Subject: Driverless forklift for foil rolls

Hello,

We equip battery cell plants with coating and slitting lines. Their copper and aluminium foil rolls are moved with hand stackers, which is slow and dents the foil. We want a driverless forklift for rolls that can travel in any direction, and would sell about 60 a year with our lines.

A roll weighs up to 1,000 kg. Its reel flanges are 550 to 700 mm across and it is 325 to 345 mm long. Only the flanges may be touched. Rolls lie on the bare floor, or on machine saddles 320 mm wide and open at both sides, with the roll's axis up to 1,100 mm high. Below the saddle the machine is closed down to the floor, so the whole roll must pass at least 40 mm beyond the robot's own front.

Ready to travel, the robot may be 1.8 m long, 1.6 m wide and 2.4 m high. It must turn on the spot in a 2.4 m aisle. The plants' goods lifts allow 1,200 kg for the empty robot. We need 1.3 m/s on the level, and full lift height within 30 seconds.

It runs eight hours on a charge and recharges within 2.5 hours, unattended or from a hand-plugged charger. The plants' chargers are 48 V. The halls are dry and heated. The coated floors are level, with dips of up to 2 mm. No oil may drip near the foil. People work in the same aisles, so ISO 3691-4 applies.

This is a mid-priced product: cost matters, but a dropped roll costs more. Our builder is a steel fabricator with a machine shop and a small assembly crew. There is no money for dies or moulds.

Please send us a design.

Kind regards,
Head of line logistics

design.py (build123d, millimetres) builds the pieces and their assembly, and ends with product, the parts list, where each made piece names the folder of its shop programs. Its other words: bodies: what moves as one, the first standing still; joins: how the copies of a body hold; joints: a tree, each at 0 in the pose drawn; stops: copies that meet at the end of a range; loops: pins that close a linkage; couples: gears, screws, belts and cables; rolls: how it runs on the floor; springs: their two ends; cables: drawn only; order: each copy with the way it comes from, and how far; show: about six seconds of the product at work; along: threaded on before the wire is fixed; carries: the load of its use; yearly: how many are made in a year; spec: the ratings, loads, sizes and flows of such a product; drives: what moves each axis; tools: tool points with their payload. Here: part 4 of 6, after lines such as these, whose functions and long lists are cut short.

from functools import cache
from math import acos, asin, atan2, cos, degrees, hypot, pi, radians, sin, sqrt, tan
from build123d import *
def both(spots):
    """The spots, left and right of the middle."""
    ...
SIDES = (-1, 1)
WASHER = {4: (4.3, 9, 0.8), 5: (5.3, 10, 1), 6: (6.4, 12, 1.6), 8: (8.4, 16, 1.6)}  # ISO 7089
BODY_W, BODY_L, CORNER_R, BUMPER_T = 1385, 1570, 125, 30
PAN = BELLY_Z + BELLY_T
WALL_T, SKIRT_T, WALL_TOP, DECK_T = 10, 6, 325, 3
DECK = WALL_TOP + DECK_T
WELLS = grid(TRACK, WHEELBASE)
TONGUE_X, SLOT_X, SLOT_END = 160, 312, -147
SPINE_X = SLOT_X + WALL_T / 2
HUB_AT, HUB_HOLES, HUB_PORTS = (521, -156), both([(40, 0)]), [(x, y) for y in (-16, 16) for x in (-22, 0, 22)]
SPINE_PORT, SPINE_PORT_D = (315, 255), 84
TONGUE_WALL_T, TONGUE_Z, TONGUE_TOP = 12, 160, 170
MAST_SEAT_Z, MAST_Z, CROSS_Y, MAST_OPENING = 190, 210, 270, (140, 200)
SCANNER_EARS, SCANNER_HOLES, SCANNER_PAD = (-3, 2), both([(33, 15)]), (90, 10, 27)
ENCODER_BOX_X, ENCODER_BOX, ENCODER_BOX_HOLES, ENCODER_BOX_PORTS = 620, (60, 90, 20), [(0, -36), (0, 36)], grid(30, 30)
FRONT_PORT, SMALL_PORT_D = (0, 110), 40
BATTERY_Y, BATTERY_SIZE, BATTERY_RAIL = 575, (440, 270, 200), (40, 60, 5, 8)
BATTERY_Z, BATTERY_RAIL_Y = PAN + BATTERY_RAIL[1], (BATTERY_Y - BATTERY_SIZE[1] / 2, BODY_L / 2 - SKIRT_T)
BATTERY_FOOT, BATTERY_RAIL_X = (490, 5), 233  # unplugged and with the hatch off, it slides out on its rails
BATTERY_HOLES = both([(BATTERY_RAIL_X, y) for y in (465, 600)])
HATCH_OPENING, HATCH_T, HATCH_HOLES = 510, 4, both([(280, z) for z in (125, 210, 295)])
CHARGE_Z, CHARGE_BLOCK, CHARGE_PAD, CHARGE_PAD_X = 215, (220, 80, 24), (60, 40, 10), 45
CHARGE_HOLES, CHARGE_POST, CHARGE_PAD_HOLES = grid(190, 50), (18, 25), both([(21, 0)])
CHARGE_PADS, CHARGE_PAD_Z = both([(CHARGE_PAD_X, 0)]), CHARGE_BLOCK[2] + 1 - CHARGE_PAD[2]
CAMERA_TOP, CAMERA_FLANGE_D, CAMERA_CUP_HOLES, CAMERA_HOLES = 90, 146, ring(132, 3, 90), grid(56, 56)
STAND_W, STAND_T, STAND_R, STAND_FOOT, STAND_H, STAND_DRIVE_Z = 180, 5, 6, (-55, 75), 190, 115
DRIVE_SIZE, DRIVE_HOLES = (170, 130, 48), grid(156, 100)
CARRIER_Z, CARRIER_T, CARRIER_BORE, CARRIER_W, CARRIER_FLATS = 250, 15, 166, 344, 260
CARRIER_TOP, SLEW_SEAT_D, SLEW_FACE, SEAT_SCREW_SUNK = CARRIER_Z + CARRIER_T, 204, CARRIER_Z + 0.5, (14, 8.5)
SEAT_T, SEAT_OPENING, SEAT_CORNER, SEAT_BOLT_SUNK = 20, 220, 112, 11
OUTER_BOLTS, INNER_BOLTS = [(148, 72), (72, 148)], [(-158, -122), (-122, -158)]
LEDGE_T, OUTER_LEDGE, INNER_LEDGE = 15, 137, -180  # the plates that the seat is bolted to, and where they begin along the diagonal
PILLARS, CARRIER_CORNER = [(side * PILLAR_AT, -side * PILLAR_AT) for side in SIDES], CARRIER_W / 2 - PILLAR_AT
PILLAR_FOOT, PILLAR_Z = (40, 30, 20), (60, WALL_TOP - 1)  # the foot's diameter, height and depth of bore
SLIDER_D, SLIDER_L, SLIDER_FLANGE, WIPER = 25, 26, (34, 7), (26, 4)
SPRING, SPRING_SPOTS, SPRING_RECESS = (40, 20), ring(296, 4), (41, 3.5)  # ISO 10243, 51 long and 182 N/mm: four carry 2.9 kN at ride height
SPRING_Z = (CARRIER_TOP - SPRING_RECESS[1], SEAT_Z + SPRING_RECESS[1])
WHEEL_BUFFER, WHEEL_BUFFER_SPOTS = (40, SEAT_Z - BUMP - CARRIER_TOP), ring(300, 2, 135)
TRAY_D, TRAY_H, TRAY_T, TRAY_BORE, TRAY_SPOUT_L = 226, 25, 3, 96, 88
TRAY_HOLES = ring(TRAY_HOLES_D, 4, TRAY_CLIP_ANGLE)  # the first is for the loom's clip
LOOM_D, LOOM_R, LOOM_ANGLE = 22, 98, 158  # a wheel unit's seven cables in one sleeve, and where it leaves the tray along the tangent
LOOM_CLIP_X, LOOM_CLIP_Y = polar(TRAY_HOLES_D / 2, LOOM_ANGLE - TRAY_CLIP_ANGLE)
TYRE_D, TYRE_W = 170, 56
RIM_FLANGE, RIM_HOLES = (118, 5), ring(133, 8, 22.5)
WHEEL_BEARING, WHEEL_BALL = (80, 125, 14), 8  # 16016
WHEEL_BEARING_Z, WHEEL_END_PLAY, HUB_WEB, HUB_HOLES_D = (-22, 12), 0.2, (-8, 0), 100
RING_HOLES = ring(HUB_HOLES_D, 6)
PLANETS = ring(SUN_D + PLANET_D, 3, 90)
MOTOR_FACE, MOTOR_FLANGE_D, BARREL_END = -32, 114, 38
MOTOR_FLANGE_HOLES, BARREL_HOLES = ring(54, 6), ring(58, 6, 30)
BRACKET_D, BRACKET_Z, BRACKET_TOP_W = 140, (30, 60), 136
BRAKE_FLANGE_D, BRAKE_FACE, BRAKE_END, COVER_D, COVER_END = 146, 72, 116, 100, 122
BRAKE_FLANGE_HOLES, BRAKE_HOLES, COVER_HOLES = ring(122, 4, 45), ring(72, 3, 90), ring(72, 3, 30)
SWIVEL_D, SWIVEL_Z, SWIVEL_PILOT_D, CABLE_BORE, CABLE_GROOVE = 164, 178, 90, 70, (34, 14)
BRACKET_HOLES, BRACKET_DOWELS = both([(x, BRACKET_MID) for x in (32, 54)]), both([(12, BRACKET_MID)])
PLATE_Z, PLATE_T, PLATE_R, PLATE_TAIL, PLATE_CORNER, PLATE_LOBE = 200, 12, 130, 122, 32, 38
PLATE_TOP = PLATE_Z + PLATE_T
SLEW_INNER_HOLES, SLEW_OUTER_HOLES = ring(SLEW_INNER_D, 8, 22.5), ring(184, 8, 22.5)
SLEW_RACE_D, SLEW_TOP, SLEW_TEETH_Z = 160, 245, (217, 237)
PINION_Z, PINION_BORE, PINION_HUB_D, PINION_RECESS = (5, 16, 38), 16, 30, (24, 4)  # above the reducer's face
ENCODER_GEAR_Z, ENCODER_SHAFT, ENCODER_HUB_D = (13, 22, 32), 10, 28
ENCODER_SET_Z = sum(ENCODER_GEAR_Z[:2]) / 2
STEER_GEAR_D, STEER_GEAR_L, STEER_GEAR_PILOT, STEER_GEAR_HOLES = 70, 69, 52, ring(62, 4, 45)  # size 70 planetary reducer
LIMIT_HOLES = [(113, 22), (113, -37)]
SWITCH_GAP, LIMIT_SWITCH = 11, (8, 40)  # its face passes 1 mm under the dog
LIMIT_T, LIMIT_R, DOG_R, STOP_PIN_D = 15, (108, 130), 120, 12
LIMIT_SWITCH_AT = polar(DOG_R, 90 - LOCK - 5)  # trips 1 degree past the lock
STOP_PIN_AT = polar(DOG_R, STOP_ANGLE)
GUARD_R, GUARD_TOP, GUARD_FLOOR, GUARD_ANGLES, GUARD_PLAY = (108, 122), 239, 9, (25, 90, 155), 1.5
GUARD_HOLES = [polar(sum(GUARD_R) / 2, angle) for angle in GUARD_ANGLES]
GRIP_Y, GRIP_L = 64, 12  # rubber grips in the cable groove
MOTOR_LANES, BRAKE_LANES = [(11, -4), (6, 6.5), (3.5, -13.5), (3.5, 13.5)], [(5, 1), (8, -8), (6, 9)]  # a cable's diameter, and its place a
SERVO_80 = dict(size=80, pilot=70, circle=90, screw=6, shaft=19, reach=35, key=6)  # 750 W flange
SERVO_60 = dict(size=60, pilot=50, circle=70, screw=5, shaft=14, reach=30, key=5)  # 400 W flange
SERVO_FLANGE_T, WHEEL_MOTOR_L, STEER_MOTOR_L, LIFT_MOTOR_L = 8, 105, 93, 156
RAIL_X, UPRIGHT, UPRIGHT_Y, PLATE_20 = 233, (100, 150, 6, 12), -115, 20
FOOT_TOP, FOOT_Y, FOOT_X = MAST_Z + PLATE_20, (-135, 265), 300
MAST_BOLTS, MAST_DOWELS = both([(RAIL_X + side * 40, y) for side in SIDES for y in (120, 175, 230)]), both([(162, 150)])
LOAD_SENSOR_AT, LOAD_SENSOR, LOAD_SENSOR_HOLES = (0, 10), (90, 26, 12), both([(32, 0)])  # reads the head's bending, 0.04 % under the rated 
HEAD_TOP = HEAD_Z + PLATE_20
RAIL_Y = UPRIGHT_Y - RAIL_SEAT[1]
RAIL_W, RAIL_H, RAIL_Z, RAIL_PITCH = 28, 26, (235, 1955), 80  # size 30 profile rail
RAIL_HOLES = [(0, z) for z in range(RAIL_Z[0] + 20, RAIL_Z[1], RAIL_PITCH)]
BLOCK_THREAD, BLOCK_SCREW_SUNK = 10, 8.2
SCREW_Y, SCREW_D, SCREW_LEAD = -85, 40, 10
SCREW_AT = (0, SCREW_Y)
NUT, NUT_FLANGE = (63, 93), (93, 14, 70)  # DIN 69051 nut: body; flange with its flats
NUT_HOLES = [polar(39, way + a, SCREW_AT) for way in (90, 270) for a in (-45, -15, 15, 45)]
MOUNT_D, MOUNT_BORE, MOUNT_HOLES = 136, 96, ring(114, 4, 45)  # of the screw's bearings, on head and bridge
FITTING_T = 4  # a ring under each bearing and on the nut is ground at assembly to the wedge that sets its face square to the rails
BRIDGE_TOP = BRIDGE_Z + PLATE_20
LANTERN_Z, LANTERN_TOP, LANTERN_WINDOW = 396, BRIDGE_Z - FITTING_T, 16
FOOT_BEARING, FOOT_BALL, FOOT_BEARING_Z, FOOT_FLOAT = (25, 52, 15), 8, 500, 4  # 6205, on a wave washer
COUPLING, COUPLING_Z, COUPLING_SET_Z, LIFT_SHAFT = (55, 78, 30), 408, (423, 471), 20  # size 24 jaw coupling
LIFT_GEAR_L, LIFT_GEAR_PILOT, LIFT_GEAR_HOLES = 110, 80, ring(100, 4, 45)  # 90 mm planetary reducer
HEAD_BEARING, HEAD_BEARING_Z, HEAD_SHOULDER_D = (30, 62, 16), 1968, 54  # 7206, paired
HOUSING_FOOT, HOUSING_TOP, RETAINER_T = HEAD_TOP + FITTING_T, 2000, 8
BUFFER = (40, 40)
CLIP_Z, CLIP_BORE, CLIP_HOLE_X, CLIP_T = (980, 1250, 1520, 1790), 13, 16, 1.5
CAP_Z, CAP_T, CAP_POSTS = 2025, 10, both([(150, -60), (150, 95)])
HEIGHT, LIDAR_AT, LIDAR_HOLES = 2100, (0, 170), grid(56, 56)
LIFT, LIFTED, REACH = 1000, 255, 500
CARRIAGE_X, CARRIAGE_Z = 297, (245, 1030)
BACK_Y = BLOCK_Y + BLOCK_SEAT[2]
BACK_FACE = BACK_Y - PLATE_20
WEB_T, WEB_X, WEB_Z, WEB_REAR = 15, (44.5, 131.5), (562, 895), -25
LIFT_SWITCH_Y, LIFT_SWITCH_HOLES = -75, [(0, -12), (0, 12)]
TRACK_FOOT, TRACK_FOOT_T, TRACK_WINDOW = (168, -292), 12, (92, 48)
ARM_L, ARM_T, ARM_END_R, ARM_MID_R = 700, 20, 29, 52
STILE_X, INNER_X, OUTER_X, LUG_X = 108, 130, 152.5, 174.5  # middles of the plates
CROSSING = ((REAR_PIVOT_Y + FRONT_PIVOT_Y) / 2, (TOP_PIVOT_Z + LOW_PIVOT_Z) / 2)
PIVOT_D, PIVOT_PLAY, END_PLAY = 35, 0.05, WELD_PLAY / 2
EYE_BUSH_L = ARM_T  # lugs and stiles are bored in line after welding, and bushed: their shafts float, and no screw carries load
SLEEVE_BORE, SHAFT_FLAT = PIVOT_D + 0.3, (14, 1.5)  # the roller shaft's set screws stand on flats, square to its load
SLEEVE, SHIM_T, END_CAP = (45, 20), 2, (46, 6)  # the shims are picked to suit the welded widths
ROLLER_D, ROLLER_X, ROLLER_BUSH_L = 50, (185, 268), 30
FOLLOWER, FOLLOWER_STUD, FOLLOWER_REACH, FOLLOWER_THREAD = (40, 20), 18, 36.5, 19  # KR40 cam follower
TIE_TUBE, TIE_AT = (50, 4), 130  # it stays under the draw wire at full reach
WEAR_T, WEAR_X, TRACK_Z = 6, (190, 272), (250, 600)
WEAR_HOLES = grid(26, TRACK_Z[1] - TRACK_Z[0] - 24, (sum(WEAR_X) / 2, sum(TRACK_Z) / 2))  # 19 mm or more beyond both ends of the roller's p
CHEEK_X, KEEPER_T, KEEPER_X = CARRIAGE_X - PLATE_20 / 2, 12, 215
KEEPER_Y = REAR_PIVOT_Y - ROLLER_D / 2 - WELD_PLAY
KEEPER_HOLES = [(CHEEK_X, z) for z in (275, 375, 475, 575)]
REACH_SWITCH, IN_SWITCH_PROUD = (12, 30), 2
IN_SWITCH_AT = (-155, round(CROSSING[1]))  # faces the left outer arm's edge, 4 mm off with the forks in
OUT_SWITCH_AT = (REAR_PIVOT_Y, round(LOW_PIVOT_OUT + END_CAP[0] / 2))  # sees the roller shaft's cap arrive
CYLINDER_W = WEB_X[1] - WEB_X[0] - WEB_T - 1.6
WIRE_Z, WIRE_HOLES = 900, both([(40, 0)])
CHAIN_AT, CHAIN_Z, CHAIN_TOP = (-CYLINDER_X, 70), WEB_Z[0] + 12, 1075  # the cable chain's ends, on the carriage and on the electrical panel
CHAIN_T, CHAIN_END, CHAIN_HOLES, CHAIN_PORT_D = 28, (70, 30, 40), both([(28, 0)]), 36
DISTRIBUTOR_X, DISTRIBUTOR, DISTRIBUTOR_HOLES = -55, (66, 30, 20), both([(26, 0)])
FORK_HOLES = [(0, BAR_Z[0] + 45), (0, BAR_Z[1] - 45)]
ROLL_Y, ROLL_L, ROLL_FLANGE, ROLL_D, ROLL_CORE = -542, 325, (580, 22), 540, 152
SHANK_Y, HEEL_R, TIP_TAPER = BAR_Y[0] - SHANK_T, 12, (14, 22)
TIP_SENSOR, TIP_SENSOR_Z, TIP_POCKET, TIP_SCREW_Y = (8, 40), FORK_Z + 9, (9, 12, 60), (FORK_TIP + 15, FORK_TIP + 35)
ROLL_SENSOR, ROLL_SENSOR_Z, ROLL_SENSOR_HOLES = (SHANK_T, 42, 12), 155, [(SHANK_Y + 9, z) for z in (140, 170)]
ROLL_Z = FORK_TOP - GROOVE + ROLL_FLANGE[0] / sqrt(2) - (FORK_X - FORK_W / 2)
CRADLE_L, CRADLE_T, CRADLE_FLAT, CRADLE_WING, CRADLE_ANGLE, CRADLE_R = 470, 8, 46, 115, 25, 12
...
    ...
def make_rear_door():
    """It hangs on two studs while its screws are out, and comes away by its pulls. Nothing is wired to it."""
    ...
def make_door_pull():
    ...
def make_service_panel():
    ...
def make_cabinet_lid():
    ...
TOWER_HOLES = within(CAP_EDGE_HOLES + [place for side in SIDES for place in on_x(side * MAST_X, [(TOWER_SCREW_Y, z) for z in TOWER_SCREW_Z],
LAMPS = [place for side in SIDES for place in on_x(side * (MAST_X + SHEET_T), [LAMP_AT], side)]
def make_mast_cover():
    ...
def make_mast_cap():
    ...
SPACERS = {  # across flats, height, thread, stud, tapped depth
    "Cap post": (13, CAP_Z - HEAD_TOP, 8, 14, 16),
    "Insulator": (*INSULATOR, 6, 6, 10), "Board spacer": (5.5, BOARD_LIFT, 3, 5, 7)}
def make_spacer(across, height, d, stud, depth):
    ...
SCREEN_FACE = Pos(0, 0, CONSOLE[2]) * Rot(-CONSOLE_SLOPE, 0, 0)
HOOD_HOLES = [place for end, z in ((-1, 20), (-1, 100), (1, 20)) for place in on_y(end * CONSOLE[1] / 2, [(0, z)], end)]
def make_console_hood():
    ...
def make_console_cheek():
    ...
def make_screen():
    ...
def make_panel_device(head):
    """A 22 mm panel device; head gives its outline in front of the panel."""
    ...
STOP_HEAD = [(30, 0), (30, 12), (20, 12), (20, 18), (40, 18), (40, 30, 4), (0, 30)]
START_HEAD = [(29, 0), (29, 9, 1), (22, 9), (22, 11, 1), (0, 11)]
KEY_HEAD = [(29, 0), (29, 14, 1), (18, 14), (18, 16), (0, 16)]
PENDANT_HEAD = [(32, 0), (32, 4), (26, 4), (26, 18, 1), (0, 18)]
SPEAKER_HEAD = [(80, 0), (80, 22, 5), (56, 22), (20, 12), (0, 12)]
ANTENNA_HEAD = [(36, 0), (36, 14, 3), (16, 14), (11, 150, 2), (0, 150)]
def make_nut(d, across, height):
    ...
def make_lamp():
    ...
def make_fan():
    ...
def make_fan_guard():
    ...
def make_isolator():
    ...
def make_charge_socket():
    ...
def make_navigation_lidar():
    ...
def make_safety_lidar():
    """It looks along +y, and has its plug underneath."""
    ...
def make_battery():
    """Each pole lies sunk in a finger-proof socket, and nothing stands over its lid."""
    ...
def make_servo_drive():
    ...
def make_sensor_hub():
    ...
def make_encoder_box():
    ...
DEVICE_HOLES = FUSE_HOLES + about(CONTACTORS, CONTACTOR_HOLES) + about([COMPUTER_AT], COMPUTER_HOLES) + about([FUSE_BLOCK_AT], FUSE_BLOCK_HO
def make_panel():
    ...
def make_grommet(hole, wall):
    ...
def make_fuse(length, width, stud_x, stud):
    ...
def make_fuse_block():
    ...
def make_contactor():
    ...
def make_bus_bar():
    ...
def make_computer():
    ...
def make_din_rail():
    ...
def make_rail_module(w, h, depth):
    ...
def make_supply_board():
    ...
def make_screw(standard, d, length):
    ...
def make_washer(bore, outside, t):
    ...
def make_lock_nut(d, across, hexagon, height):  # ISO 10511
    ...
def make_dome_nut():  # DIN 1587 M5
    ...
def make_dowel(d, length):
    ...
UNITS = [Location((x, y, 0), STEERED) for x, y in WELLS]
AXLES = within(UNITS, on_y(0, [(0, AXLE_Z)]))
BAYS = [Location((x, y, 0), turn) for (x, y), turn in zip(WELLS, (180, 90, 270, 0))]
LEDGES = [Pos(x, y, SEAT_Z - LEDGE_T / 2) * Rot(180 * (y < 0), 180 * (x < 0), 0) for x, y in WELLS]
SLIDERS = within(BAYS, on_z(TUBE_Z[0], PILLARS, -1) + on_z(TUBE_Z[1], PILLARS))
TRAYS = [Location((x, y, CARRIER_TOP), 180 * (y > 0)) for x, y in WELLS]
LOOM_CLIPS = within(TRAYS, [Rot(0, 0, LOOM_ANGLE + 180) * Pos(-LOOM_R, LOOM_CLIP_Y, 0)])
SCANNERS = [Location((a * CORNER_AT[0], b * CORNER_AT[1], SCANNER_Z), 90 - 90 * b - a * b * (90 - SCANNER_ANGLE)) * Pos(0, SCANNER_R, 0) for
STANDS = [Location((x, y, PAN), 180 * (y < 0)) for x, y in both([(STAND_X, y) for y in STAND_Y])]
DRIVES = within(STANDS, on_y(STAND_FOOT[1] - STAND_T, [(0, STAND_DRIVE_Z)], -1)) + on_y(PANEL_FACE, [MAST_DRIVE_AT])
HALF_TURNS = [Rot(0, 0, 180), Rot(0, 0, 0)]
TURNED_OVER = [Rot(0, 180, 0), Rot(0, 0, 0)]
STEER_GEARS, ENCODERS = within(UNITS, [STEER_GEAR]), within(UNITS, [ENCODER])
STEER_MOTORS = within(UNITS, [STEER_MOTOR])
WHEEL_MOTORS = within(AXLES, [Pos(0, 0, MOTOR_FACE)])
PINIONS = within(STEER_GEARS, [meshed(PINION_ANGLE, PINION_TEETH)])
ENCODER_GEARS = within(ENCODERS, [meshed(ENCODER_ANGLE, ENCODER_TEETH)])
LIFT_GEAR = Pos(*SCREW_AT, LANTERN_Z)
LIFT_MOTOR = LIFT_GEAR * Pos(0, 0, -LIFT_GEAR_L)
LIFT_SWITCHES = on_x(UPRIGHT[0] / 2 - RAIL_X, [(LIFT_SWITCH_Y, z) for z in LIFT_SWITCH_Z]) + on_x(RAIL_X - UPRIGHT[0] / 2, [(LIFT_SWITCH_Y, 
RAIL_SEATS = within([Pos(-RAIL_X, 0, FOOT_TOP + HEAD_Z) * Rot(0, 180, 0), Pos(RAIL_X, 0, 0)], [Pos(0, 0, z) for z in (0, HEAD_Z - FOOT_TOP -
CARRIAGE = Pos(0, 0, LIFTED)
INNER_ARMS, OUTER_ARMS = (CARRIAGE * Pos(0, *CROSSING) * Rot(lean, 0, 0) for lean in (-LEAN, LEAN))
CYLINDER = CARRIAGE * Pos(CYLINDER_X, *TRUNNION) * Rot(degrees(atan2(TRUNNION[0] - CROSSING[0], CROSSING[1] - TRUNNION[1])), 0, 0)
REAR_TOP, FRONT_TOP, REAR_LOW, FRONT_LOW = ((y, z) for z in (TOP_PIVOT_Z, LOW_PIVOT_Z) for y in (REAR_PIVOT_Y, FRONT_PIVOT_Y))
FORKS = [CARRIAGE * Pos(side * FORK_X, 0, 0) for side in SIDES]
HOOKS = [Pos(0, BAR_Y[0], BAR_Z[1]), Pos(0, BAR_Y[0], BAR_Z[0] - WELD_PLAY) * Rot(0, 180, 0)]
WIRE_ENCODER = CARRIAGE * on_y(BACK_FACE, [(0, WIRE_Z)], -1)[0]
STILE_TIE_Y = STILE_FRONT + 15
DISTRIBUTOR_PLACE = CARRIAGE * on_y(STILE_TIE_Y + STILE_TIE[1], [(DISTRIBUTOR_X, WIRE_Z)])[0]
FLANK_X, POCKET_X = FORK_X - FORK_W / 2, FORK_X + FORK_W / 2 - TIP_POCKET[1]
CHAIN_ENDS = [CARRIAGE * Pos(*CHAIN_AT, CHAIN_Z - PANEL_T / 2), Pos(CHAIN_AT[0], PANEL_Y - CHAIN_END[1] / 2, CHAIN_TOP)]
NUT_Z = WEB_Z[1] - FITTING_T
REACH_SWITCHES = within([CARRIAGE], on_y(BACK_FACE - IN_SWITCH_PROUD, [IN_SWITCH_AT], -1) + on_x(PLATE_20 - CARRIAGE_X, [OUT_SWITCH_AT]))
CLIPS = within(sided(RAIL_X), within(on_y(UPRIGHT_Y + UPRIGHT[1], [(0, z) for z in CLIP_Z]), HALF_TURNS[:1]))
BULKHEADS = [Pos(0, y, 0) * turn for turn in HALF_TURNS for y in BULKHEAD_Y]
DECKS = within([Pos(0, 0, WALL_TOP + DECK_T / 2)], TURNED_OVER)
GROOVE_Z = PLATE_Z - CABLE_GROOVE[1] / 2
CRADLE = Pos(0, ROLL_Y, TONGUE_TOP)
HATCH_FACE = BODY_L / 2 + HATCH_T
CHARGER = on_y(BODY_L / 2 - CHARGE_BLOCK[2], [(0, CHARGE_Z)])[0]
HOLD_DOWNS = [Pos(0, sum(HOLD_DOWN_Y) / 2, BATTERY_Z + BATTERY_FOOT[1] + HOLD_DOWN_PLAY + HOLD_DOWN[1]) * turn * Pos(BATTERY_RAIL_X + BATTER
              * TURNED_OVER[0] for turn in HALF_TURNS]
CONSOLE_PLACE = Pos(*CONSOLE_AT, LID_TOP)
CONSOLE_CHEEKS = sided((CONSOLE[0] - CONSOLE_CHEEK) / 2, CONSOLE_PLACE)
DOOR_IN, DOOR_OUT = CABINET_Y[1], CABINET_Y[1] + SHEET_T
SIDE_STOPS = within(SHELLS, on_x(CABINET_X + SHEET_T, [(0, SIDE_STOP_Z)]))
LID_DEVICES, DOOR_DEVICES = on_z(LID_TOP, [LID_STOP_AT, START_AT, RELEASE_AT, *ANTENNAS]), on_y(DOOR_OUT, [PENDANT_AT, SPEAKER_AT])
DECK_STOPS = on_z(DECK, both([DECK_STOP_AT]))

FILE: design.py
PANEL_NUTS = within(SIDE_STOPS + DOOR_DEVICES, on_z(-SHEET_T, [(0, 0)], -1)) + within(LID_DEVICES, on_z(-LID_T, [(0, 0)], -1)) + within(DECK_STOPS, on_z(-DECK_T, [(0, 0)], -1))
ON_RAIL = on_y(PANEL_FACE, [(x, DIN_Z) for x, _ in MODULE_SIZES])
BAR_FACE = PANEL_FACE + INSULATOR[1] + BUS_BAR[2]


def paired(x, pivot, way=1):
    """Places on a pivot of the pantograph, x to each side, looking out (1) or in (-1)."""
    return [CARRIAGE * on_x(side * x, [pivot], side * way)[0] for side in SIDES]


END_CAPS = paired(ROLLER_SHAFT_X, REAR_LOW) + paired(LUG_SHAFT_X, REAR_TOP) + paired(ARM_SHAFT_X, CROSSING) + paired(ARM_SHAFT_X, FRONT_TOP)
SPACED = paired(OUTER_X + ARM_T / 2, REAR_LOW) + paired(LUG_X - ARM_T / 2, REAR_TOP, -1) + paired(STILE_X + ARM_T / 2, FRONT_TOP)  # a shim, and then a sleeve
SHIMS = SPACED + paired(OUTER_X + ARM_T / 2, CROSSING) + paired(OUTER_X + ARM_T / 2, FRONT_TOP)
SET_SCREW_R = (PIVOT_D - PIVOT_PLAY) / 2 - SHAFT_FLAT[1] + 10
CAP, BUTTON, SUNK, GRUB = "ISO4762", "ISO7380", "ISO10642", "ISO4026"

# All screws are class 10.9 or better, and go in with medium thread locker.
SCREWS = {  # standard, thread, length, places
    "Hub screw": (SUNK, 5, 16, within(AXLES, on_z(HUB_WEB[0] + 1, RING_HOLES, -1))),
    "Rim screw": (CAP, 4, 16, within(AXLES, on_z(-TYRE_W / 2, RIM_HOLES, -1))),
    "Motor flange screw": (SUNK, 6, 20, within(AXLES, on_z(MOTOR_FACE + 3.5, MOTOR_FLANGE_HOLES, -1))),
    "Wheel motor screw": (CAP, 6, 16, within(WHEEL_MOTORS, on_z(-SERVO_FLANGE_T, servo_holes(SERVO_80), -1))),
    "Axle screw": (CAP, 8, 25, within(AXLES, on_z(BRACKET_Z[1] - 12, BARREL_HOLES))),
    "Brake flange screw": (CAP, 6, 16, within(AXLES, on_z(BRAKE_FACE - 7, BRAKE_FLANGE_HOLES))),
    "Brake screw": (CAP, 4, 40, within(AXLES, on_z(BRAKE_END - 12, BRAKE_HOLES))),
    "Brake cover screw": (SUNK, 4, 12, within(AXLES, on_z(COVER_END, COVER_HOLES))),
    "Bracket screw": (CAP, 12, 40, within(UNITS, on_z(PLATE_Z - 13, BRACKET_HOLES))),
    "Slewing screw": (CAP, 8, 50, within(UNITS, on_z(SLEW_TOP - 9, SLEW_INNER_HOLES))),
    "Steer gear screw": (CAP, 5, 16, within(UNITS, within(STEER_GEAR_SCREWS, [Pos(0, 0, -6)]))),
    "Steer motor screw": (CAP, 5, 20, within(STEER_MOTORS, on_z(-SERVO_FLANGE_T, servo_holes(SERVO_60), -1))),
    "Pinion screw": (BUTTON, 5, 12, within(PINIONS, [Pos(0, 0, PINION_Z[2] - PINION_RECESS[1] + 2)])),
    "Encoder screw": (CAP, 4, 12, within(UNITS, within(ENCODER_SCREWS, [Pos(0, 0, -6)]))),
    "Encoder set screw": (GRUB, 4, 10, within(ENCODER_GEARS, on_x(ENCODER_HUB_D / 2, [(0, ENCODER_SET_Z)]))),
    "Limit plate screw": (CAP, 5, 25, within(UNITS, on_z(PLATE_TOP + LIMIT_T, both(LIMIT_HOLES)))),
    "Guard screw": (CAP, 4, 16, within(UNITS, on_z(PLATE_TOP + GUARD_FLOOR + WASHER[4][2], GUARD_HOLES))),
    "Seat screw": (CAP, 8, 20, on_z(CARRIER_TOP - SEAT_SCREW_SUNK[1], about(WELLS, SLEW_OUTER_HOLES))),
    "Steering dog": (CAP, 10, 16, on_z(CARRIER_Z, about(WELLS, [(-DOG_R, 0)]), -1)),
    "Seat bolt": (CAP, 10, 25, within(BAYS, on_z(WALL_TOP - SEAT_BOLT_SUNK, OUTER_BOLTS + INNER_BOLTS))),
    "Tray screw": (BUTTON, 5, 12, within(TRAYS, on_z(TRAY_T + WASHER[5][2], TRAY_HOLES[1:]))),
    "Loom clip screw": (BUTTON, 5, 12, within(TRAYS, on_z(CLIP_T, TRAY_HOLES[:1]))),
    "Safety lidar screw": (CAP, 5, 12, within(SCANNERS, on_y(SCANNER_EARS[1], SCANNER_HOLES))),
    "Encoder box screw": (CAP, 4, 25, on_z(PAN + ENCODER_BOX[2], about(ENCODER_BOXES, ENCODER_BOX_HOLES))),
    "Stand screw": (CAP, 8, 16, on_z(PAN + STAND_T, STAND_SPOTS)),
    "Drive screw": (CAP, 5, 10, within(DRIVES, on_z(4, DRIVE_HOLES))),
    "Sensor hub screw": (CAP, 8, 30, on_z(PAN + 20, HUB_SPOTS)),
    "Camera cup screw": (CAP, 4, 12, on_z(PAN + 6, CAMERA_CUP_HOLES)),
    "Camera screw": (CAP, 4, 10, on_z(CAMERA_TOP + 4, CAMERA_HOLES)),
    "Charge pad screw": (CAP, 5, 25, within([CHARGER], on_z(-WASHER[5][2], about(CHARGE_PADS, CHARGE_PAD_HOLES), -1))),
    "Charge lug screw": (CAP, 8, 35, within([CHARGER], on_z(CHARGE_PAD_Z - CHARGE_POST[1] - WASHER[8][2], CHARGE_PADS, -1))),
    "Charge block screw": (BUTTON, 6, 40, on_y(HATCH_FACE, about([(0, CHARGE_Z)], CHARGE_HOLES))),
    "Hatch screw": (BUTTON, 5, 10, on_y(HATCH_FACE, HATCH_HOLES)),
    "Battery screw": (CAP, 8, 16, on_z(BATTERY_Z + BATTERY_FOOT[1], BATTERY_HOLES)),
    "Bumper screw": (BUTTON, 5, 10, within(bumper_holes(-1) + bumper_holes(1) + TONGUE_EDGE_HOLES, [Pos(0, 0, 4)])),
    "Cradle screw": (CAP, 10, 20, within([CRADLE], on_z(CRADLE_T, CRADLE_HOLES))),
    "Liner screw": (SUNK, 6, 16, within(within([CRADLE], WINGS), on_z(LINER[2], LINER_HOLES))),
    "Guide screw": (CAP, 8, 30, within([CRADLE], on_z(CRADLE_T + GUIDE_FOOT + WASHER[8][2], GUIDE_SPOTS))),
    "Rail screw": (CAP, 8, 25, within(sided(RAIL_X), on_y(RAIL_Y - RAIL_H + 12, RAIL_HOLES, -1))),
    "Mast bolt": (CAP, 12, 40, on_z(FOOT_TOP, MAST_BOLTS)),
    "Head screw": (CAP, 8, 45, on_z(HOUSING_TOP + RETAINER_T, about([SCREW_AT], MOUNT_HOLES))),
    "Load sensor screw": (CAP, 6, 20, on_z(HEAD_TOP + LOAD_SENSOR[2], about([LOAD_SENSOR_AT], LOAD_SENSOR_HOLES))),
    "Lantern screw": (CAP, 8, 40, on_z(BRIDGE_TOP, about([SCREW_AT], MOUNT_HOLES))),
    "Coupling screw": (GRUB, 6, 16, on_y(SCREW_Y + LIFT_SHAFT / 2 + 16, [(0, z) for z in COUPLING_SET_Z])),
    "Lift gear screw": (CAP, 6, 20, within([LIFT_GEAR], on_z(-10, LIFT_GEAR_HOLES, -1))),
    "Lift motor screw": (CAP, 6, 20, within([LIFT_MOTOR], on_z(-SERVO_FLANGE_T, servo_holes(SERVO_80), -1))),
    "Lift switch screw": (CAP, 5, 20, within(LIFT_SWITCHES, on_z(14, LIFT_SWITCH_HOLES))),
    "Clip screw": (BUTTON, 5, 8, within(CLIPS, [Pos(CLIP_HOLE_X, 0, CLIP_T)])),
    "Block screw": (CAP, 8, 20, within([CARRIAGE], on_y(BACK_FACE + BLOCK_SCREW_SUNK, BLOCK_SPOTS, -1))),
    "Wear plate screw": (SUNK, 6, 20, within([CARRIAGE], on_y(BACK_FACE - WEAR_T, both(WEAR_HOLES), -1))),
    "Keeper screw": (CAP, 8, 25, within([CARRIAGE], on_y(KEEPER_Y - KEEPER_T, both(KEEPER_HOLES), -1))),
    "Nut screw": (CAP, 8, 35, within([CARRIAGE], on_z(NUT_Z - NUT_FLANGE[1], NUT_HOLES, -1))),
    "Chain screw": (CAP, 5, 16, within(CHAIN_ENDS[:1], on_z(PANEL_T, CHAIN_HOLES)) + on_y(PANEL_FACE, about([CHAIN_PORT], CHAIN_HOLES))),
    "Wire encoder screw": (CAP, 5, 16, within([WIRE_ENCODER], on_z(5, WIRE_HOLES))),
    "Shaft screw": (SUNK, 8, 20, within(END_CAPS, [Pos(0, 0, END_CAP[1])])),
    "Shaft set screw": (GRUB, 8, 10, within([OUTER_ARMS], on_z(-ARM_L / 2 - SET_SCREW_R, both([(OUTER_X, 0)]), -1))),
    "Fork screw": (SUNK, 12, 50, within(FORKS, on_y(SHANK_Y, FORK_HOLES, -1))),
    "Tip sensor screw": (CAP, 3, 12, [place for y in TIP_SCREW_Y for place in paired(POCKET_X + TIP_SENSOR[0], (y, TIP_SENSOR_Z))]),
    "Roll sensor screw": (BUTTON, 4, 20, [place for spot in ROLL_SENSOR_HOLES for place in paired(FLANK_X - ROLL_SENSOR[2], spot, -1)]),
    "Distributor screw": (CAP, 4, 30, within([DISTRIBUTOR_PLACE], on_z(DISTRIBUTOR[2], DISTRIBUTOR_HOLES))),
    "Deck screw": (BUTTON, 5, 12, on_z(DECK, both(COVER_SPOTS))),
    "Sill screw": (BUTTON, 5, 12, on_z(DECK, both([spot for spot in SILL_HOLES if spot not in HOOP_FEET]))),
    "Frame screw": (BUTTON, 5, 25, on_z(DECK + HOOP_T, both(HOOP_FEET))),
    "Panel screw": (BUTTON, 5, 16, on_y(PANEL_FACE, PANEL_HOLES)),
    "Device screw": (CAP, 5, 10, on_y(PANEL_FACE + 4, DEVICE_HOLES)),
    "DIN rail screw": (BUTTON, 5, 8, on_y(PANEL_FACE + 1, about([(0, DIN_Z)], DIN_HOLES))),
    "Bus bar screw": (CAP, 6, 12, on_y(BAR_FACE, about([BUS_AT], BUS_FEET))),
    "Terminal screw": (CAP, 6, 8, on_y(BAR_FACE, about([BUS_AT], BUS_TERMINALS))),
    "Board screw": (BUTTON, 3, 6, on_y(PANEL_FACE + BOARD_LIFT + BOARD[2], about([BOARD_AT], BOARD_HOLES))),
    "Shell screw": (BUTTON, 5, 10, within(SHELLS, SHELL_HOLES)),
    "Door screw": (BUTTON, 5, 10, on_y(DOOR_OUT, DOOR_HOLES)),
    "Door stud": (GRUB, 5, 16, on_y(DOOR_OUT + 5, DOOR_STUDS)),
    "Pull screw": (BUTTON, 4, 10, on_y(DOOR_OUT, about(PULL_AT, PULL_HOLES))),
    "Service panel screw": (BUTTON, 5, 10, on_y(DOOR_OUT, SERVICE_HOLES)),
    "Fan screw": (BUTTON, 4, 35, on_y(DOOR_OUT, about([FAN_AT], FAN_HOLES))),
    "Socket screw": (BUTTON, 4, 10, on_y(DOOR_OUT, about([SOCKET_AT], SOCKET_HOLES))),
    "Isolator screw": (BUTTON, 5, 12, on_y(DOOR_OUT, about([ISOLATOR_AT], ISOLATOR_HOLES))),
    "Lid screw": (BUTTON, 5, 12, on_z(LID_TOP, LID_HOLES)),
    "Hood screw": (BUTTON, 4, 10, within(CONSOLE_CHEEKS, HOOD_HOLES)),
    "Console screw": (BUTTON, 4, 12, on_z(CABINET_TOP, about([CONSOLE_AT], CONSOLE_HOLES), -1)),
    "Screen screw": (BUTTON, 4, 8, within([CONSOLE_PLACE * SCREEN_FACE], on_z(-SHEET_T, SCREEN_HOLES, -1))),
    "Lamp screw": (CAP, 4, 12, within(LAMPS, on_z(-SHEET_T - WASHER[4][2], LAMP_HOLES, -1))),
    "Mast cover screw": (BUTTON, 5, 10, TOWER_HOLES),
    "Cap screw": (SUNK, 8, 20, on_z(CAP_Z + CAP_T, CAP_POSTS)),
    "Lidar screw": (BUTTON, 5, 16, on_z(CAP_Z, about([LIDAR_AT], LIDAR_HOLES), -1)),
}


def at(places, piece):
    return [place * piece for place in places]


def screws(name):
    return at(SCREWS[name][3], make_screw(*SCREWS[name][:3]))


def washers(name):
    """The washers under the heads of those screws."""
    _, d, _, places = SCREWS[name]
    return at(within(places, [Pos(0, 0, -WASHER[d][2])]), make_washer(*WASHER[d]))


if __name__ == "__main__":
    steer_plate = make_steer_plate()
    assembly = Compound(children=[
        Pos(0, 0, 0) * make_belly_plate(),  # Belly plate-1
        *at(sided(SPINE_X), make_spine_wall()),  # Spine wall
        *at(BULKHEADS, make_bulkhead()),  # Bulkhead
        *at(BULKHEADS, make_notch_trim()),  # Notch trim
        *at(HALF_TURNS, make_skirt()),  # Skirt
        Pos(0, BODY_L / 2, 0) * make_rear_wall(),  # Rear wall-1
        *at(LEDGES, make_ledge(OUTER_LEDGE, OUTER_BOLTS)),  # Outer ledge
        *at(LEDGES, make_ledge(INNER_LEDGE, INNER_BOLTS)),  # Inner ledge
        *at(within(BAYS, on_z(PAN, PILLARS)), make_pillar_foot()),  # Pillar foot
        *at(sided(TONGUE_X - TONGUE_WALL_T / 2), make_tongue_wall()),  # Tongue wall
        Pos(0, -BODY_L / 2, 0) * make_tongue_nose(),  # Tongue nose-1
        Pos(0, 0, 0) * make_tongue_top(),  # Tongue top-1
        Pos(0, SLOT_END, 0) * make_front_wall(),  # Front wall-1
        Pos(0, CROSS_Y, 0) * make_cross_wall(),  # Cross wall-1
        Pos(0, 0, 0) * make_mast_seat(),  # Mast seat-1
        *at(sided(BATTERY_RAIL_X, Pos(0, 0, BATTERY_Z - BATTERY_RAIL[1] / 2)), make_battery_rail()),  # Battery rail
        *at(HOLD_DOWNS, make_hold_down()),  # Battery hold down
        *at(SCANNERS, make_lidar_pad()),  # Lidar pad
        Pos(0, 0, 0) * make_rear_hatch(),  # Rear hatch-1
        *at(DECKS, make_deck()),  # Deck
        *at(DECKS, make_cabinet_sill()),  # Cabinet sill
        Pos(0, 0, 0) * make_bumper(-1),  # Left bumper-1
        Pos(0, 0, 0) * make_bumper(1),  # Right bumper-1
        Pos(0, 0, 0) * make_tongue_edge(),  # Tongue edge-1
        *at([place for x in (-SPINE_X, SPINE_X) for place in on_x(x, [SPINE_PORT])], make_grommet(SPINE_PORT_D, WALL_T)),  # Wall grommet
        on_y(SLOT_END + WALL_T / 2, [FRONT_PORT])[0] * make_grommet(SMALL_PORT_D, WALL_T),  # Tongue grommet-1
        *at(STANDS, make_drive_stand()),  # Drive stand
        *at(DRIVES, make_servo_drive()),  # Servo drive
        *at(on_z(PAN, both([HUB_AT])), make_sensor_hub()),  # Sensor hub
        *at(on_z(PAN, ENCODER_BOXES), make_encoder_box()),  # Encoder box
        *at(SCANNERS, make_safety_lidar()),  # Safety lidar
        Pos(0, 0, 0) * make_camera_cup(),  # Camera cup-1
        Pos(0, 0, CAMERA_TOP) * make_floor_camera(),  # Floor camera-1
        Pos(0, 0, CAMERA_TOP) * make_ring_light(),  # Ring light-1
        CHARGER * make_charge_block(),  # Charge block-1
        *at(within([CHARGER], on_z(CHARGE_PAD_Z, CHARGE_PADS)), make_charge_pad()),  # Charge pad
        *at(within([CHARGER], on_z(CHARGE_PAD_Z, CHARGE_PADS, -1)), make_charge_post()),  # Charge post
        *at(within([CHARGER], on_z(0, CHARGE_HOLES, -1)), make_washer(*WASHER[6])),  # Charge block washer
        *at(within([CHARGER], on_z(-WASHER[6][2], CHARGE_HOLES, -1)), make_lock_nut(6, 10, 5.2, 7)),  # Charge block nut
        Pos(0, BATTERY_Y, BATTERY_Z) * make_battery(),  # Battery-1
        CRADLE * make_cradle(),  # Cradle-1
        *at(within([CRADLE], WINGS), make_cradle_liner()),  # Cradle liner
        *at([CRADLE * turn * Pos(0, GUIDE_Y, CRADLE_T) for turn in HALF_TURNS], make_roll_guide()),  # Roll guide
        CRADLE * Pos(*ROLL_SWITCH_AT, CRADLE_T + 6) * make_proximity_switch(*ROLL_SWITCH),  # Roll switch-1
        CRADLE * Pos(*ROLL_SWITCH_AT, CRADLE_T) * make_nut(ROLL_SWITCH[0], 17, 4),  # Roll switch nut-1
        *at(BAYS, make_wheel_seat()),  # Wheel seat

        *at(within(BAYS, on_z(sum(PILLAR_Z) / 2, PILLARS)), make_pillar()),  # Guide pillar
        *at(BAYS, make_wheel_carrier()),  # Wheel carrier
        *at(within(BAYS, on_z(0, PILLARS)), make_guide_tube()),  # Guide tube
        *at(SLIDERS, make_slider_bush()),  # Slider bush
        *at(within(SLIDERS, [Pos(0, 0, SLIDER_FLANGE[1] - WIPER[1])]), make_wiper()),  # Wiper
        *at(within(BAYS, on_z(SPRING_Z[0], SPRING_SPOTS)), make_wheel_spring()),  # Wheel spring
        *at(within(BAYS, on_z(CARRIER_TOP, WHEEL_BUFFER_SPOTS)), make_buffer(*WHEEL_BUFFER)),  # Wheel buffer
        *at(TRAYS, make_cable_tray()),  # Cable tray
        *at(LOOM_CLIPS, make_cable_clip(LOOM_D, LOOM_R - LOOM_CLIP_X)),  # Loom clip
        *at(AXLES, make_tyre()),  # Tyre
        *at(AXLES, make_wheel_rim()),  # Wheel rim
        *at(AXLES, make_wheel_hub()),  # Wheel hub
        *at(within(AXLES, [Pos(0, 0, z) for z in WHEEL_BEARING_Z]), make_inner_ring(*WHEEL_BEARING, WHEEL_BALL)),  # Wheel bearing inner
        *at(within(AXLES, [Pos(0, 0, z) for z in WHEEL_BEARING_Z]), make_outer_ring(*WHEEL_BEARING, WHEEL_BALL)),  # Wheel bearing outer
        *at(AXLES, make_hub_barrel()),  # Hub reducer carrier
        *at(AXLES, make_hub_ring()),  # Hub reducer ring
        *at(within(AXLES, on_z(0, PLANETS)), make_hub_planet()),  # Hub reducer planet
        *at(AXLES, make_hub_sun()),  # Hub reducer sun
        *at(AXLES, make_motor_flange()),  # Motor flange
        *at(WHEEL_MOTORS, make_servo_case(SERVO_80, WHEEL_MOTOR_L)),  # Wheel motor
        *at(WHEEL_MOTORS, make_servo_rotor(SERVO_80, WHEEL_MOTOR_L)),  # Wheel rotor
        *at(AXLES, make_wheel_bracket()),  # Wheel bracket
        *at(AXLES, make_brake_flange()),  # Brake flange
        *at(AXLES, make_brake_body()),  # Wheel brake
        *at(AXLES, make_brake_disc()),  # Brake disc
        *at(AXLES, make_brake_cover()),  # Brake cover
        *at(within(AXLES, on_y(COVER_D / 2, [(0, BRAKE_LEAD_Z)])), make_lead_bush()),  # Lead bush
        *at(within(UNITS, on_z(SWIVEL_Z - 12, BRACKET_DOWELS)), make_dowel(6, 20)),  # Bracket dowel
        *at(UNITS, make_swivel_flange()),  # Swivel flange
        UNITS[0] * steer_plate,  # Dark steer plate-1
        *at(UNITS[1:], steer_plate),  # Steer plate
        *at(UNITS, make_slew_inner()),  # Slewing inner ring
        *at(on_z(0, WELLS), make_slew_outer()),  # Slewing gear ring
        *at(UNITS, make_cable_bush()),  # Cable bush
        *at(within(UNITS, [Pos(0, -GRIP_Y, GROOVE_Z)]), make_cable_grip(MOTOR_LANES)),  # Motor cable grip
        *at(within(UNITS, [Pos(0, GRIP_Y, GROOVE_Z)]), make_cable_grip(BRAKE_LANES)),  # Brake cable grip
        *at(UNITS, make_gear_guard()),  # Gear guard
        *at(STEER_GEARS, make_reducer_case(SERVO_60, STEER_GEAR_L, STEER_GEAR_PILOT)),  # Steer reducer
        *at(STEER_MOTORS, make_reducer_input(SERVO_60)),  # Steer reducer sun
        *at(PINIONS, make_reducer_output(SERVO_60, STEER_GEAR_L, PINION_BORE, 33.5)),  # Steer reducer shaft
        *at(STEER_MOTORS, make_servo_case(SERVO_60, STEER_MOTOR_L)),  # Steer motor
        *at(STEER_MOTORS, make_servo_rotor(SERVO_60, STEER_MOTOR_L)),  # Steer rotor
        *at(PINIONS, make_pinion()),  # Pinion
        *at(within(PINIONS, [Pos(0, 0, PINION_Z[2] - PINION_RECESS[1])]), make_washer(WASHER[5][0], 20, 2)),  # Pinion washer
        *at(ENCODERS, make_encoder_case()),  # Steer encoder
        *at(ENCODER_GEARS, make_encoder_shaft()),  # Encoder shaft
        *at(ENCODER_GEARS, make_encoder_gear()),  # Encoder gear
        *at(within(UNITS, within([Pos(0, 0, PLATE_TOP + LIMIT_T / 2)], TURNED_OVER)), make_limit_plate()),  # Limit plate
        *at(within(UNITS, on_z(PLATE_TOP, both([STOP_PIN_AT]))), make_dowel(STOP_PIN_D, 36)),  # Stop pin
        *at(within(UNITS, on_z(CARRIER_Z - SWITCH_GAP, both([LIMIT_SWITCH_AT]))), make_proximity_switch(*LIMIT_SWITCH)),  # Steer limit switch
        *at(within(UNITS, on_z(PLATE_TOP + LIMIT_T, both([LIMIT_SWITCH_AT]))), make_nut(8, 13, 4)),  # Switch nut
        Pos(0, 0, 0) * make_mast_foot(),  # Mast foot-1
        *at(sided(RAIL_X), make_upright()),  # Upright
        *at(CLIPS, make_cable_clip(CLIP_BORE, CLIP_HOLE_X)),  # Cable clip
        *at(sided(RAIL_X), make_mast_gusset()),  # Mast gusset
        *at(RAIL_SEATS, make_rail_seat()),  # Rail seat
        Pos(0, 0, 0) * make_mast_bridge(),  # Mast bridge-1
        Pos(0, 0, 0) * make_mast_head(),  # Mast head-1
        *at(on_z(MAST_SEAT_Z + 4, MAST_DOWELS), make_dowel(12, 32)),  # Mast dowel
        *at(sided(RAIL_X), make_rail()),  # Lift rail
        *at([CARRIAGE * Pos(x, 0, z) for x, z in BLOCKS], make_guide_block()),  # Guide block
        Pos(*SCREW_AT, 0) * make_ball_screw(),  # Ball screw-1
        CARRIAGE * Pos(*SCREW_AT, NUT_Z) * make_ball_nut(),  # Ball nut-1
        CARRIAGE * Pos(*SCREW_AT, NUT_Z) * make_nut_ring(),  # Nut ring-1
        *at([Pos(*SCREW_AT, z) for z in (HEAD_TOP, LANTERN_TOP)], make_mount_ring(MOUNT_BORE, FITTING_T)),  # Fitting ring
        Pos(*LOAD_SENSOR_AT, HEAD_TOP) * make_load_sensor(),  # Load sensor-1
        Pos(*SCREW_AT, 0) * make_bearing_housing(),  # Bearing housing-1
        *at([Pos(*SCREW_AT, HEAD_BEARING_Z + k * HEAD_BEARING[2]) for k in (0, 1)], make_inner_ring(*HEAD_BEARING)),  # Head bearing inner
        *at([Pos(*SCREW_AT, HEAD_BEARING_Z + k * HEAD_BEARING[2]) for k in (0, 1)], make_outer_ring(*HEAD_BEARING)),  # Head bearing outer
        Pos(*SCREW_AT, HOUSING_TOP) * make_mount_ring(HEAD_SHOULDER_D, RETAINER_T),  # Bearing retainer-1
        Pos(*SCREW_AT, HOUSING_TOP) * make_locknut(),  # Locknut-1
        Pos(*SCREW_AT, FOOT_BEARING_Z) * make_inner_ring(*FOOT_BEARING, FOOT_BALL),  # Foot bearing inner-1
        Pos(*SCREW_AT, FOOT_BEARING_Z) * make_outer_ring(*FOOT_BEARING, FOOT_BALL),  # Foot bearing outer-1
        Pos(*SCREW_AT, FOOT_BEARING_Z - FOOT_FLOAT) * make_wave_washer(),  # Wave washer-1
        Pos(*SCREW_AT, 0) * make_lantern(),  # Lantern-1
        Pos(*SCREW_AT, COUPLING_Z) * make_coupling(),  # Coupling-1
        LIFT_GEAR * make_reducer_case(SERVO_80, LIFT_GEAR_L, LIFT_GEAR_PILOT),  # Lift reducer-1
        LIFT_MOTOR * make_reducer_input(SERVO_80),  # Lift reducer sun-1
        LIFT_GEAR * make_reducer_output(SERVO_80, LIFT_GEAR_L, LIFT_SHAFT, 40),  # Lift reducer shaft-1
        LIFT_MOTOR * make_servo_case(SERVO_80, LIFT_MOTOR_L),  # Lift motor-1
        LIFT_MOTOR * make_servo_rotor(SERVO_80, LIFT_MOTOR_L),  # Lift rotor-1
        *at(on_z(BRIDGE_TOP, BUFFER_SPOTS) + on_z(LIFTED + WEB_Z[1] + PLATE_20, BUFFER_SPOTS), make_buffer(*BUFFER)),  # Buffer
        *at(LIFT_SWITCHES, make_lift_switch()),  # Lift switch
        CARRIAGE * make_carriage_plate(),  # Carriage plate-1
        *at([place for x in WEB_X for place in sided(x, CARRIAGE)], make_carriage_web()),  # Carriage web
        CARRIAGE * make_nut_shelf(),  # Nut shelf-1
        CARRIAGE * Pos(*CHAIN_AT, CHAIN_Z) * make_cable_arm(),  # Cable arm-1
        *at(CHAIN_ENDS, make_chain_end()),  # Chain end
        *at(sided(CHEEK_X, CARRIAGE), make_track_cheek()),  # Track cheek
        *at(within([CARRIAGE * Pos(0, 0, CARRIAGE_Z[0] - TRACK_FOOT_T / 2)], TURNED_OVER), make_track_foot()),  # Track foot
        *at(sided(LUG_X, CARRIAGE), make_pivot_lug()),  # Pivot lug
        *at(sided(sum(WEAR_X) / 2, CARRIAGE), make_wear_plate()),  # Wear plate
        *at(within([CARRIAGE * Pos(0, KEEPER_Y - KEEPER_T / 2, 0)], HALF_TURNS), make_track_keeper()),  # Track keeper
        *at(REACH_SWITCHES, make_proximity_switch(*REACH_SWITCH)),  # Reach switch
        *at(within([CARRIAGE], on_y(BACK_Y, [IN_SWITCH_AT]) + on_x(-CARRIAGE_X, [OUT_SWITCH_AT], -1)), make_nut(REACH_SWITCH[0], 17, 4)),  # Reach switch nut
        WIRE_ENCODER * make_wire_encoder(),  # Wire encoder-1
        CYLINDER * make_cylinder_body(),  # Reach cylinder-1
        CYLINDER * make_cylinder_rod(),  # Reach rod-1
        *at([CYLINDER * on_x(side * CYLINDER_W / 2, [(0, 0)], side)[0] for side in SIDES], make_trunnion_pin()),  # Trunnion pin
        *at(sided(INNER_X, INNER_ARMS), make_inner_arm()),  # Inner arm
        INNER_ARMS * Pos(0, 0, TIE_AT) * make_tie_tube(),  # Tie tube-1
        *at(sided(OUTER_X, OUTER_ARMS), make_outer_arm()),  # Outer arm
        *at(paired(INNER_X + ARM_T / 2, REAR_TOP) + paired(OUTER_X - ARM_T / 2, CROSSING, -1) + paired(OUTER_X - ARM_T / 2, FRONT_TOP, -1), make_pivot_bush()),  # Pivot bush
        *at(paired(LUG_X - ARM_T / 2, REAR_TOP) + paired(STILE_X - ARM_T / 2, FRONT_TOP), make_plain_bush(EYE_BUSH_L)),  # Eye bush
        OUTER_ARMS * on_x(0, [(0, -ARM_L / 2)])[0] * make_pivot_shaft(ROLLER_SHAFT_X, ROLLER_SHAFT_FLATS),  # Roller shaft-1
        paired(0, REAR_TOP)[1] * make_pivot_shaft(LUG_SHAFT_X),  # Lug shaft-1
        *at([paired(0, pivot)[1] for pivot in (CROSSING, FRONT_TOP)], make_pivot_shaft(ARM_SHAFT_X)),  # Arm shaft
        *at(within(SPACED, [Pos(0, 0, SHIM_T)]), make_sleeve()),  # Sleeve
        *at(SHIMS, make_washer(PIVOT_D, SLEEVE[0], SHIM_T)),  # Shim
        *at(END_CAPS, make_end_cap(*END_CAP)),  # End cap
        *at(paired(ROLLER_X[0], REAR_LOW), make_track_roller()),  # Track roller
        *at(within(paired(ROLLER_X[0], REAR_LOW), [Pos(0, 0, 1), Pos(0, 0, ROLLER_L - ROLLER_BUSH_L - 1)]), make_plain_bush(ROLLER_BUSH_L)),  # Roller bush
        *at(paired(INNER_X - ARM_T / 2, FRONT_LOW, -1), make_follower_stud()),  # Follower stud
        *at(paired(INNER_X - ARM_T / 2, FRONT_LOW, -1), make_follower_ring()),  # Follower ring
        *at(paired(INNER_X + ARM_T / 2, FRONT_LOW), make_nut(FOLLOWER_STUD, 27, 15)),  # Follower nut
        CARRIAGE * make_fork_bar(),  # Fork bar-1
        *at(sided(STILE_X, CARRIAGE), make_stile()),  # Stile
        CARRIAGE * Pos(0, STILE_TIE_Y, WIRE_Z) * make_stile_tie(),  # Stile tie-1
        DISTRIBUTOR_PLACE * make_distributor(),  # Fork distributor-1
        FORKS[0] * make_fork(-1),  # Left fork-1
        FORKS[1] * make_fork(1),  # Fork-1
        *at(within(FORKS, HOOKS), make_fork_hook()),  # Fork hook
        *at(sided(POCKET_X + TIP_SENSOR[0] / 2, CARRIAGE * Pos(0, 0, TIP_SENSOR_Z)), make_tip_sensor()),  # Tip sensor
        *at(sided(FLANK_X - ROLL_SENSOR[2] / 2, CARRIAGE), make_roll_sensor()),  # Roll sensor
        CARRIAGE * on_y(ROLL_Y, [(0, ROLL_Z)])[0] * make_roll(),  # Reel-1
        CARRIAGE * on_y(ROLL_Y, [(0, ROLL_Z)])[0] * make_wound_film(),  # Wound film-1
        *at([Pos(0, 0, z) for z in HOOP_Z], make_hoop()),  # Frame hoop
        *at(on_z(0, POSTS), make_post()),  # Frame post
        *at(SHELLS, make_cabinet_shell()),  # Cabinet shell
        Pos(0, DOOR_IN, 0) * make_rear_door(),  # Rear door-1
        *at(on_y(DOOR_IN, PULL_AT, -1), make_door_pull()),  # Door pull
        *at(on_y(DOOR_OUT, DOOR_STUDS), make_dome_nut()),  # Door nut
        Pos(0, DOOR_IN, 0) * make_service_panel(),  # Service panel-1
        Pos(0, 0, CABINET_TOP) * make_cabinet_lid(),  # Cabinet lid-1
        Pos(0, 0, 0) * make_mast_cover(),  # Mast cover-1
        Pos(0, 0, 0) * make_mast_cap(),  # Mast cap-1
        *at(on_z(HEAD_TOP, CAP_POSTS), make_spacer(*SPACERS["Cap post"])),  # Cap post
        Pos(*LIDAR_AT, CAP_Z + CAP_T) * make_navigation_lidar(),  # Navigation lidar-1
        *at(LAMPS, make_lamp()),  # Signal lamp
        CONSOLE_PLACE * make_console_hood(),  # Console hood-1
        *at(CONSOLE_CHEEKS, make_console_cheek()),  # Console cheek
        CONSOLE_PLACE * SCREEN_FACE * make_screen(),  # Screen-1
        *at(SIDE_STOPS + LID_DEVICES[:1] + DECK_STOPS, make_panel_device(STOP_HEAD)),  # Stop button
        LID_DEVICES[1] * make_panel_device(START_HEAD),  # Start button-1
        LID_DEVICES[2] * make_panel_device(KEY_HEAD),  # Brake release switch-1
        *at(LID_DEVICES[3:], make_panel_device(ANTENNA_HEAD)),  # Antenna
        DOOR_DEVICES[0] * make_panel_device(PENDANT_HEAD),  # Pendant socket-1
        DOOR_DEVICES[1] * make_panel_device(SPEAKER_HEAD),  # Speaker-1
        *at(PANEL_NUTS, make_nut(22, 27, 6)),  # Panel nut
        on_y(DOOR_IN, [FAN_AT], -1)[0] * make_fan(),  # Fan-1
        on_y(DOOR_IN - FAN[1], [FAN_AT], -1)[0] * make_fan_guard(),  # Finger guard-1
        *at(on_y(DOOR_IN - FAN[1] - FAN_GUARD_T, about([FAN_AT], FAN_HOLES), -1), make_lock_nut(4, 7, 3.2, 5)),  # Guard nut
        on_y(DOOR_IN, [ISOLATOR_AT], -1)[0] * make_isolator(),  # Isolator-1
        on_y(DOOR_IN, [SOCKET_AT], -1)[0] * make_charge_socket(),  # Charge socket-1
        Pos(0, 0, 0) * make_panel(),  # Electrical panel-1
        *at(on_y(PANEL_Y + PANEL_T / 2, PANEL_PORTS), make_grommet(PANEL_PORT_D, PANEL_T)),  # Panel grommet
        on_y(PANEL_FACE, [FUSES[0][0]])[0] * make_fuse(*MEGA),  # Main fuse-1
        on_y(PANEL_FACE, [FUSES[1][0]])[0] * make_fuse(*MIDI),  # Control fuse-1
        on_y(PANEL_FACE, [FUSES[2][0]])[0] * make_fuse(*MIDI),  # Charge fuse-1
        *at(on_y(PANEL_FACE, CONTACTORS), make_contactor()),  # Contactor
        *at(on_y(PANEL_FACE, about([BUS_AT], BUS_FEET)), make_spacer(*SPACERS["Insulator"])),  # Insulator
        on_y(PANEL_FACE + INSULATOR[1], [BUS_AT])[0] * make_bus_bar(),  # Bus bar-1
        on_y(PANEL_FACE, [FUSE_BLOCK_AT])[0] * make_fuse_block(),  # Fuse block-1
        on_y(PANEL_FACE, [COMPUTER_AT])[0] * make_computer(),  # Vehicle controller-1
        *at(on_y(PANEL_FACE, about([BOARD_AT], BOARD_HOLES)), make_spacer(*SPACERS["Board spacer"])),  # Board spacer
        on_y(PANEL_FACE + BOARD_LIFT, [BOARD_AT])[0] * make_supply_board(),  # Supply board-1
        on_y(PANEL_FACE, [(0, DIN_Z)])[0] * make_din_rail(),  # DIN rail-1
        ON_RAIL[0] * make_rail_module(*MODULE_SIZES[0][1]),  # Converter-1
        ON_RAIL[1] * make_rail_module(*MODULE_SIZES[1][1]),  # Safety controller-1
        ON_RAIL[2] * make_rail_module(*MODULE_SIZES[2][1]),  # Ethernet switch-1
        ON_RAIL[3] * make_rail_module(*MODULE_SIZES[3][1]),  # Radio-1
        *washers("Guard screw"),  # Guard washer
        *washers("Charge pad screw"),  # Charge pad washer
        *washers("Charge lug screw"),  # Charge lug washer
        *washers("Tray screw"),  # Tray washer
        *washers("Guide screw"),  # Guide washer
        *washers("Lamp screw"),  # Lamp washer
        *screws("Hub screw"),  # Hub screw
        *screws("Rim screw"),  # Rim screw
        *screws("Motor flange screw"),  # Motor flange screw
        *screws("Wheel motor screw"),  # Wheel motor screw
        *screws("Axle screw"),  # Axle screw
        *screws("Brake flange screw"),  # Brake flange screw
        *screws("Brake screw"),  # Brake screw
        *screws("Brake cover screw"),  # Brake cover screw
        *screws("Bracket screw"),  # Bracket screw
        *screws("Slewing screw"),  # Slewing screw
        *screws("Steer gear screw"),  # Steer gear screw
        *screws("Steer motor screw"),  # Steer motor screw
        *screws("Pinion screw"),  # Pinion screw
        *screws("Encoder screw"),  # Encoder screw
        *screws("Encoder set screw"),  # Encoder set screw
        *screws("Limit plate screw"),  # Limit plate screw
        *screws("Guard screw"),  # Guard screw
        *screws("Seat screw"),  # Seat screw
        *screws("Steering dog"),  # Steering dog
        *screws("Seat bolt"),  # Seat bolt
        *screws("Tray screw"),  # Tray screw
        *screws("Loom clip screw"),  # Loom clip screw
        *screws("Encoder box screw"),  # Encoder box screw
        *screws("Safety lidar screw"),  # Safety lidar screw
        *screws("Stand screw"),  # Stand screw
        *screws("Drive screw"),  # Drive screw
        *screws("Sensor hub screw"),  # Sensor hub screw
        *screws("Camera cup screw"),  # Camera cup screw
        *screws("Camera screw"),  # Camera screw
        *screws("Charge pad screw"),  # Charge pad screw
        *screws("Charge lug screw"),  # Charge lug screw
        *screws("Charge block screw"),  # Charge block screw
        *screws("Hatch screw"),  # Hatch screw
        *screws("Battery screw"),  # Battery screw
        *screws("Bumper screw"),  # Bumper screw
        *screws("Cradle screw"),  # Cradle screw
        *screws("Liner screw"),  # Liner screw
        *screws("Guide screw"),  # Guide screw

        *screws("Rail screw"),  # Rail screw
        *screws("Mast bolt"),  # Mast bolt
        *screws("Head screw"),  # Head screw
        *screws("Load sensor screw"),  # Load sensor screw
        *screws("Lantern screw"),  # Lantern screw
        *screws("Coupling screw"),  # Coupling screw
        *screws("Lift gear screw"),  # Lift gear screw
        *screws("Lift motor screw"),  # Lift motor screw
        *screws("Lift switch screw"),  # Lift switch screw
        *screws("Clip screw"),  # Clip screw
        *screws("Block screw"),  # Block screw
        *screws("Wear plate screw"),  # Wear plate screw
        *screws("Keeper screw"),  # Keeper screw
        *screws("Nut screw"),  # Nut screw
        *screws("Chain screw"),  # Chain screw
        *screws("Wire encoder screw"),  # Wire encoder screw
        *screws("Shaft screw"),  # Shaft screw
        *screws("Shaft set screw"),  # Shaft set screw
        *screws("Fork screw"),  # Fork screw
        *screws("Tip sensor screw"),  # Tip sensor screw
        *screws("Roll sensor screw"),  # Roll sensor screw
        *screws("Distributor screw"),  # Distributor screw
        *screws("Deck screw"),  # Deck screw
        *screws("Sill screw"),  # Sill screw
        *screws("Frame screw"),  # Frame screw
        *screws("Panel screw"),  # Panel screw
        *screws("Device screw"),  # Device screw
        *screws("DIN rail screw"),  # DIN rail screw
        *screws("Bus bar screw"),  # Bus bar screw
        *screws("Terminal screw"),  # Terminal screw
        *screws("Board screw"),  # Board screw
        *screws("Shell screw"),  # Shell screw
        *screws("Door screw"),  # Door screw
        *screws("Door stud"),  # Door stud
        *screws("Pull screw"),  # Pull screw
        *screws("Service panel screw"),  # Service panel screw
        *screws("Fan screw"),  # Fan screw
        *screws("Socket screw"),  # Socket screw
        *screws("Isolator screw"),  # Isolator screw
        *screws("Lid screw"),  # Lid screw
        *screws("Hood screw"),  # Hood screw
        *screws("Console screw"),  # Console screw
        *screws("Screen screw"),  # Screen screw
        *screws("Lamp screw"),  # Lamp screw
        *screws("Mast cover screw"),  # Mast cover screw
        *screws("Cap screw"),  # Cap screw
        *screws("Lidar screw"),  # Lidar screw
    ])


# ---- The product


def copies(name, first, last=None):
    return [f"{name}-{k}" for k in range(first, (last or first) + 1)]


def every(name):
    """All copies of a screw."""
    return copies(name, 1, len(SCREWS[name][3]))


PER_UNIT = {"Hub reducer planet": 3, "Wheel bearing inner": 2, "Wheel bearing outer": 2, "Bracket dowel": 2, "Limit plate": 2, "Stop pin": 2, "Steer limit switch": 2, "Switch nut": 2,
            "Guard washer": len(GUARD_HOLES), "Tray washer": len(TRAY_HOLES) - 1, "Wheel spring": len(SPRING_SPOTS), "Wheel buffer": len(WHEEL_BUFFER_SPOTS),
            **dict.fromkeys(("Guide pillar", "Guide tube", "Pillar foot"), len(PILLARS)), **dict.fromkeys(("Slider bush", "Wiper"), 2 * len(PILLARS))}


def of_unit(k, *names):
    """The copies of these pieces in wheel unit k."""
    found = []
    for name in names:
        count = len(SCREWS[name][3]) // 4 if name in SCREWS else PER_UNIT.get(name, 1)
        if name == "Steer plate":
            found.append(f"Steer plate-{k}" if k else "Dark steer plate-1")
        else:
            found += copies(name, k * count + 1, (k + 1) * count)
    return found


def point(place, x=0, y=0, z=0):
    return [round(v, 4) for v in (place * Pos(x, y, z)).position]


def heading(place, x=0, y=0, z=1):
    return [round(v, 6) for v in (place * Pos(x, y, z)).position - place.position]


def put(names, way=None, travel=60):
    names = [names] if isinstance(names, str) else names
    return {"put": names, "from": list(way), "travel": travel} if way else {"put": names}
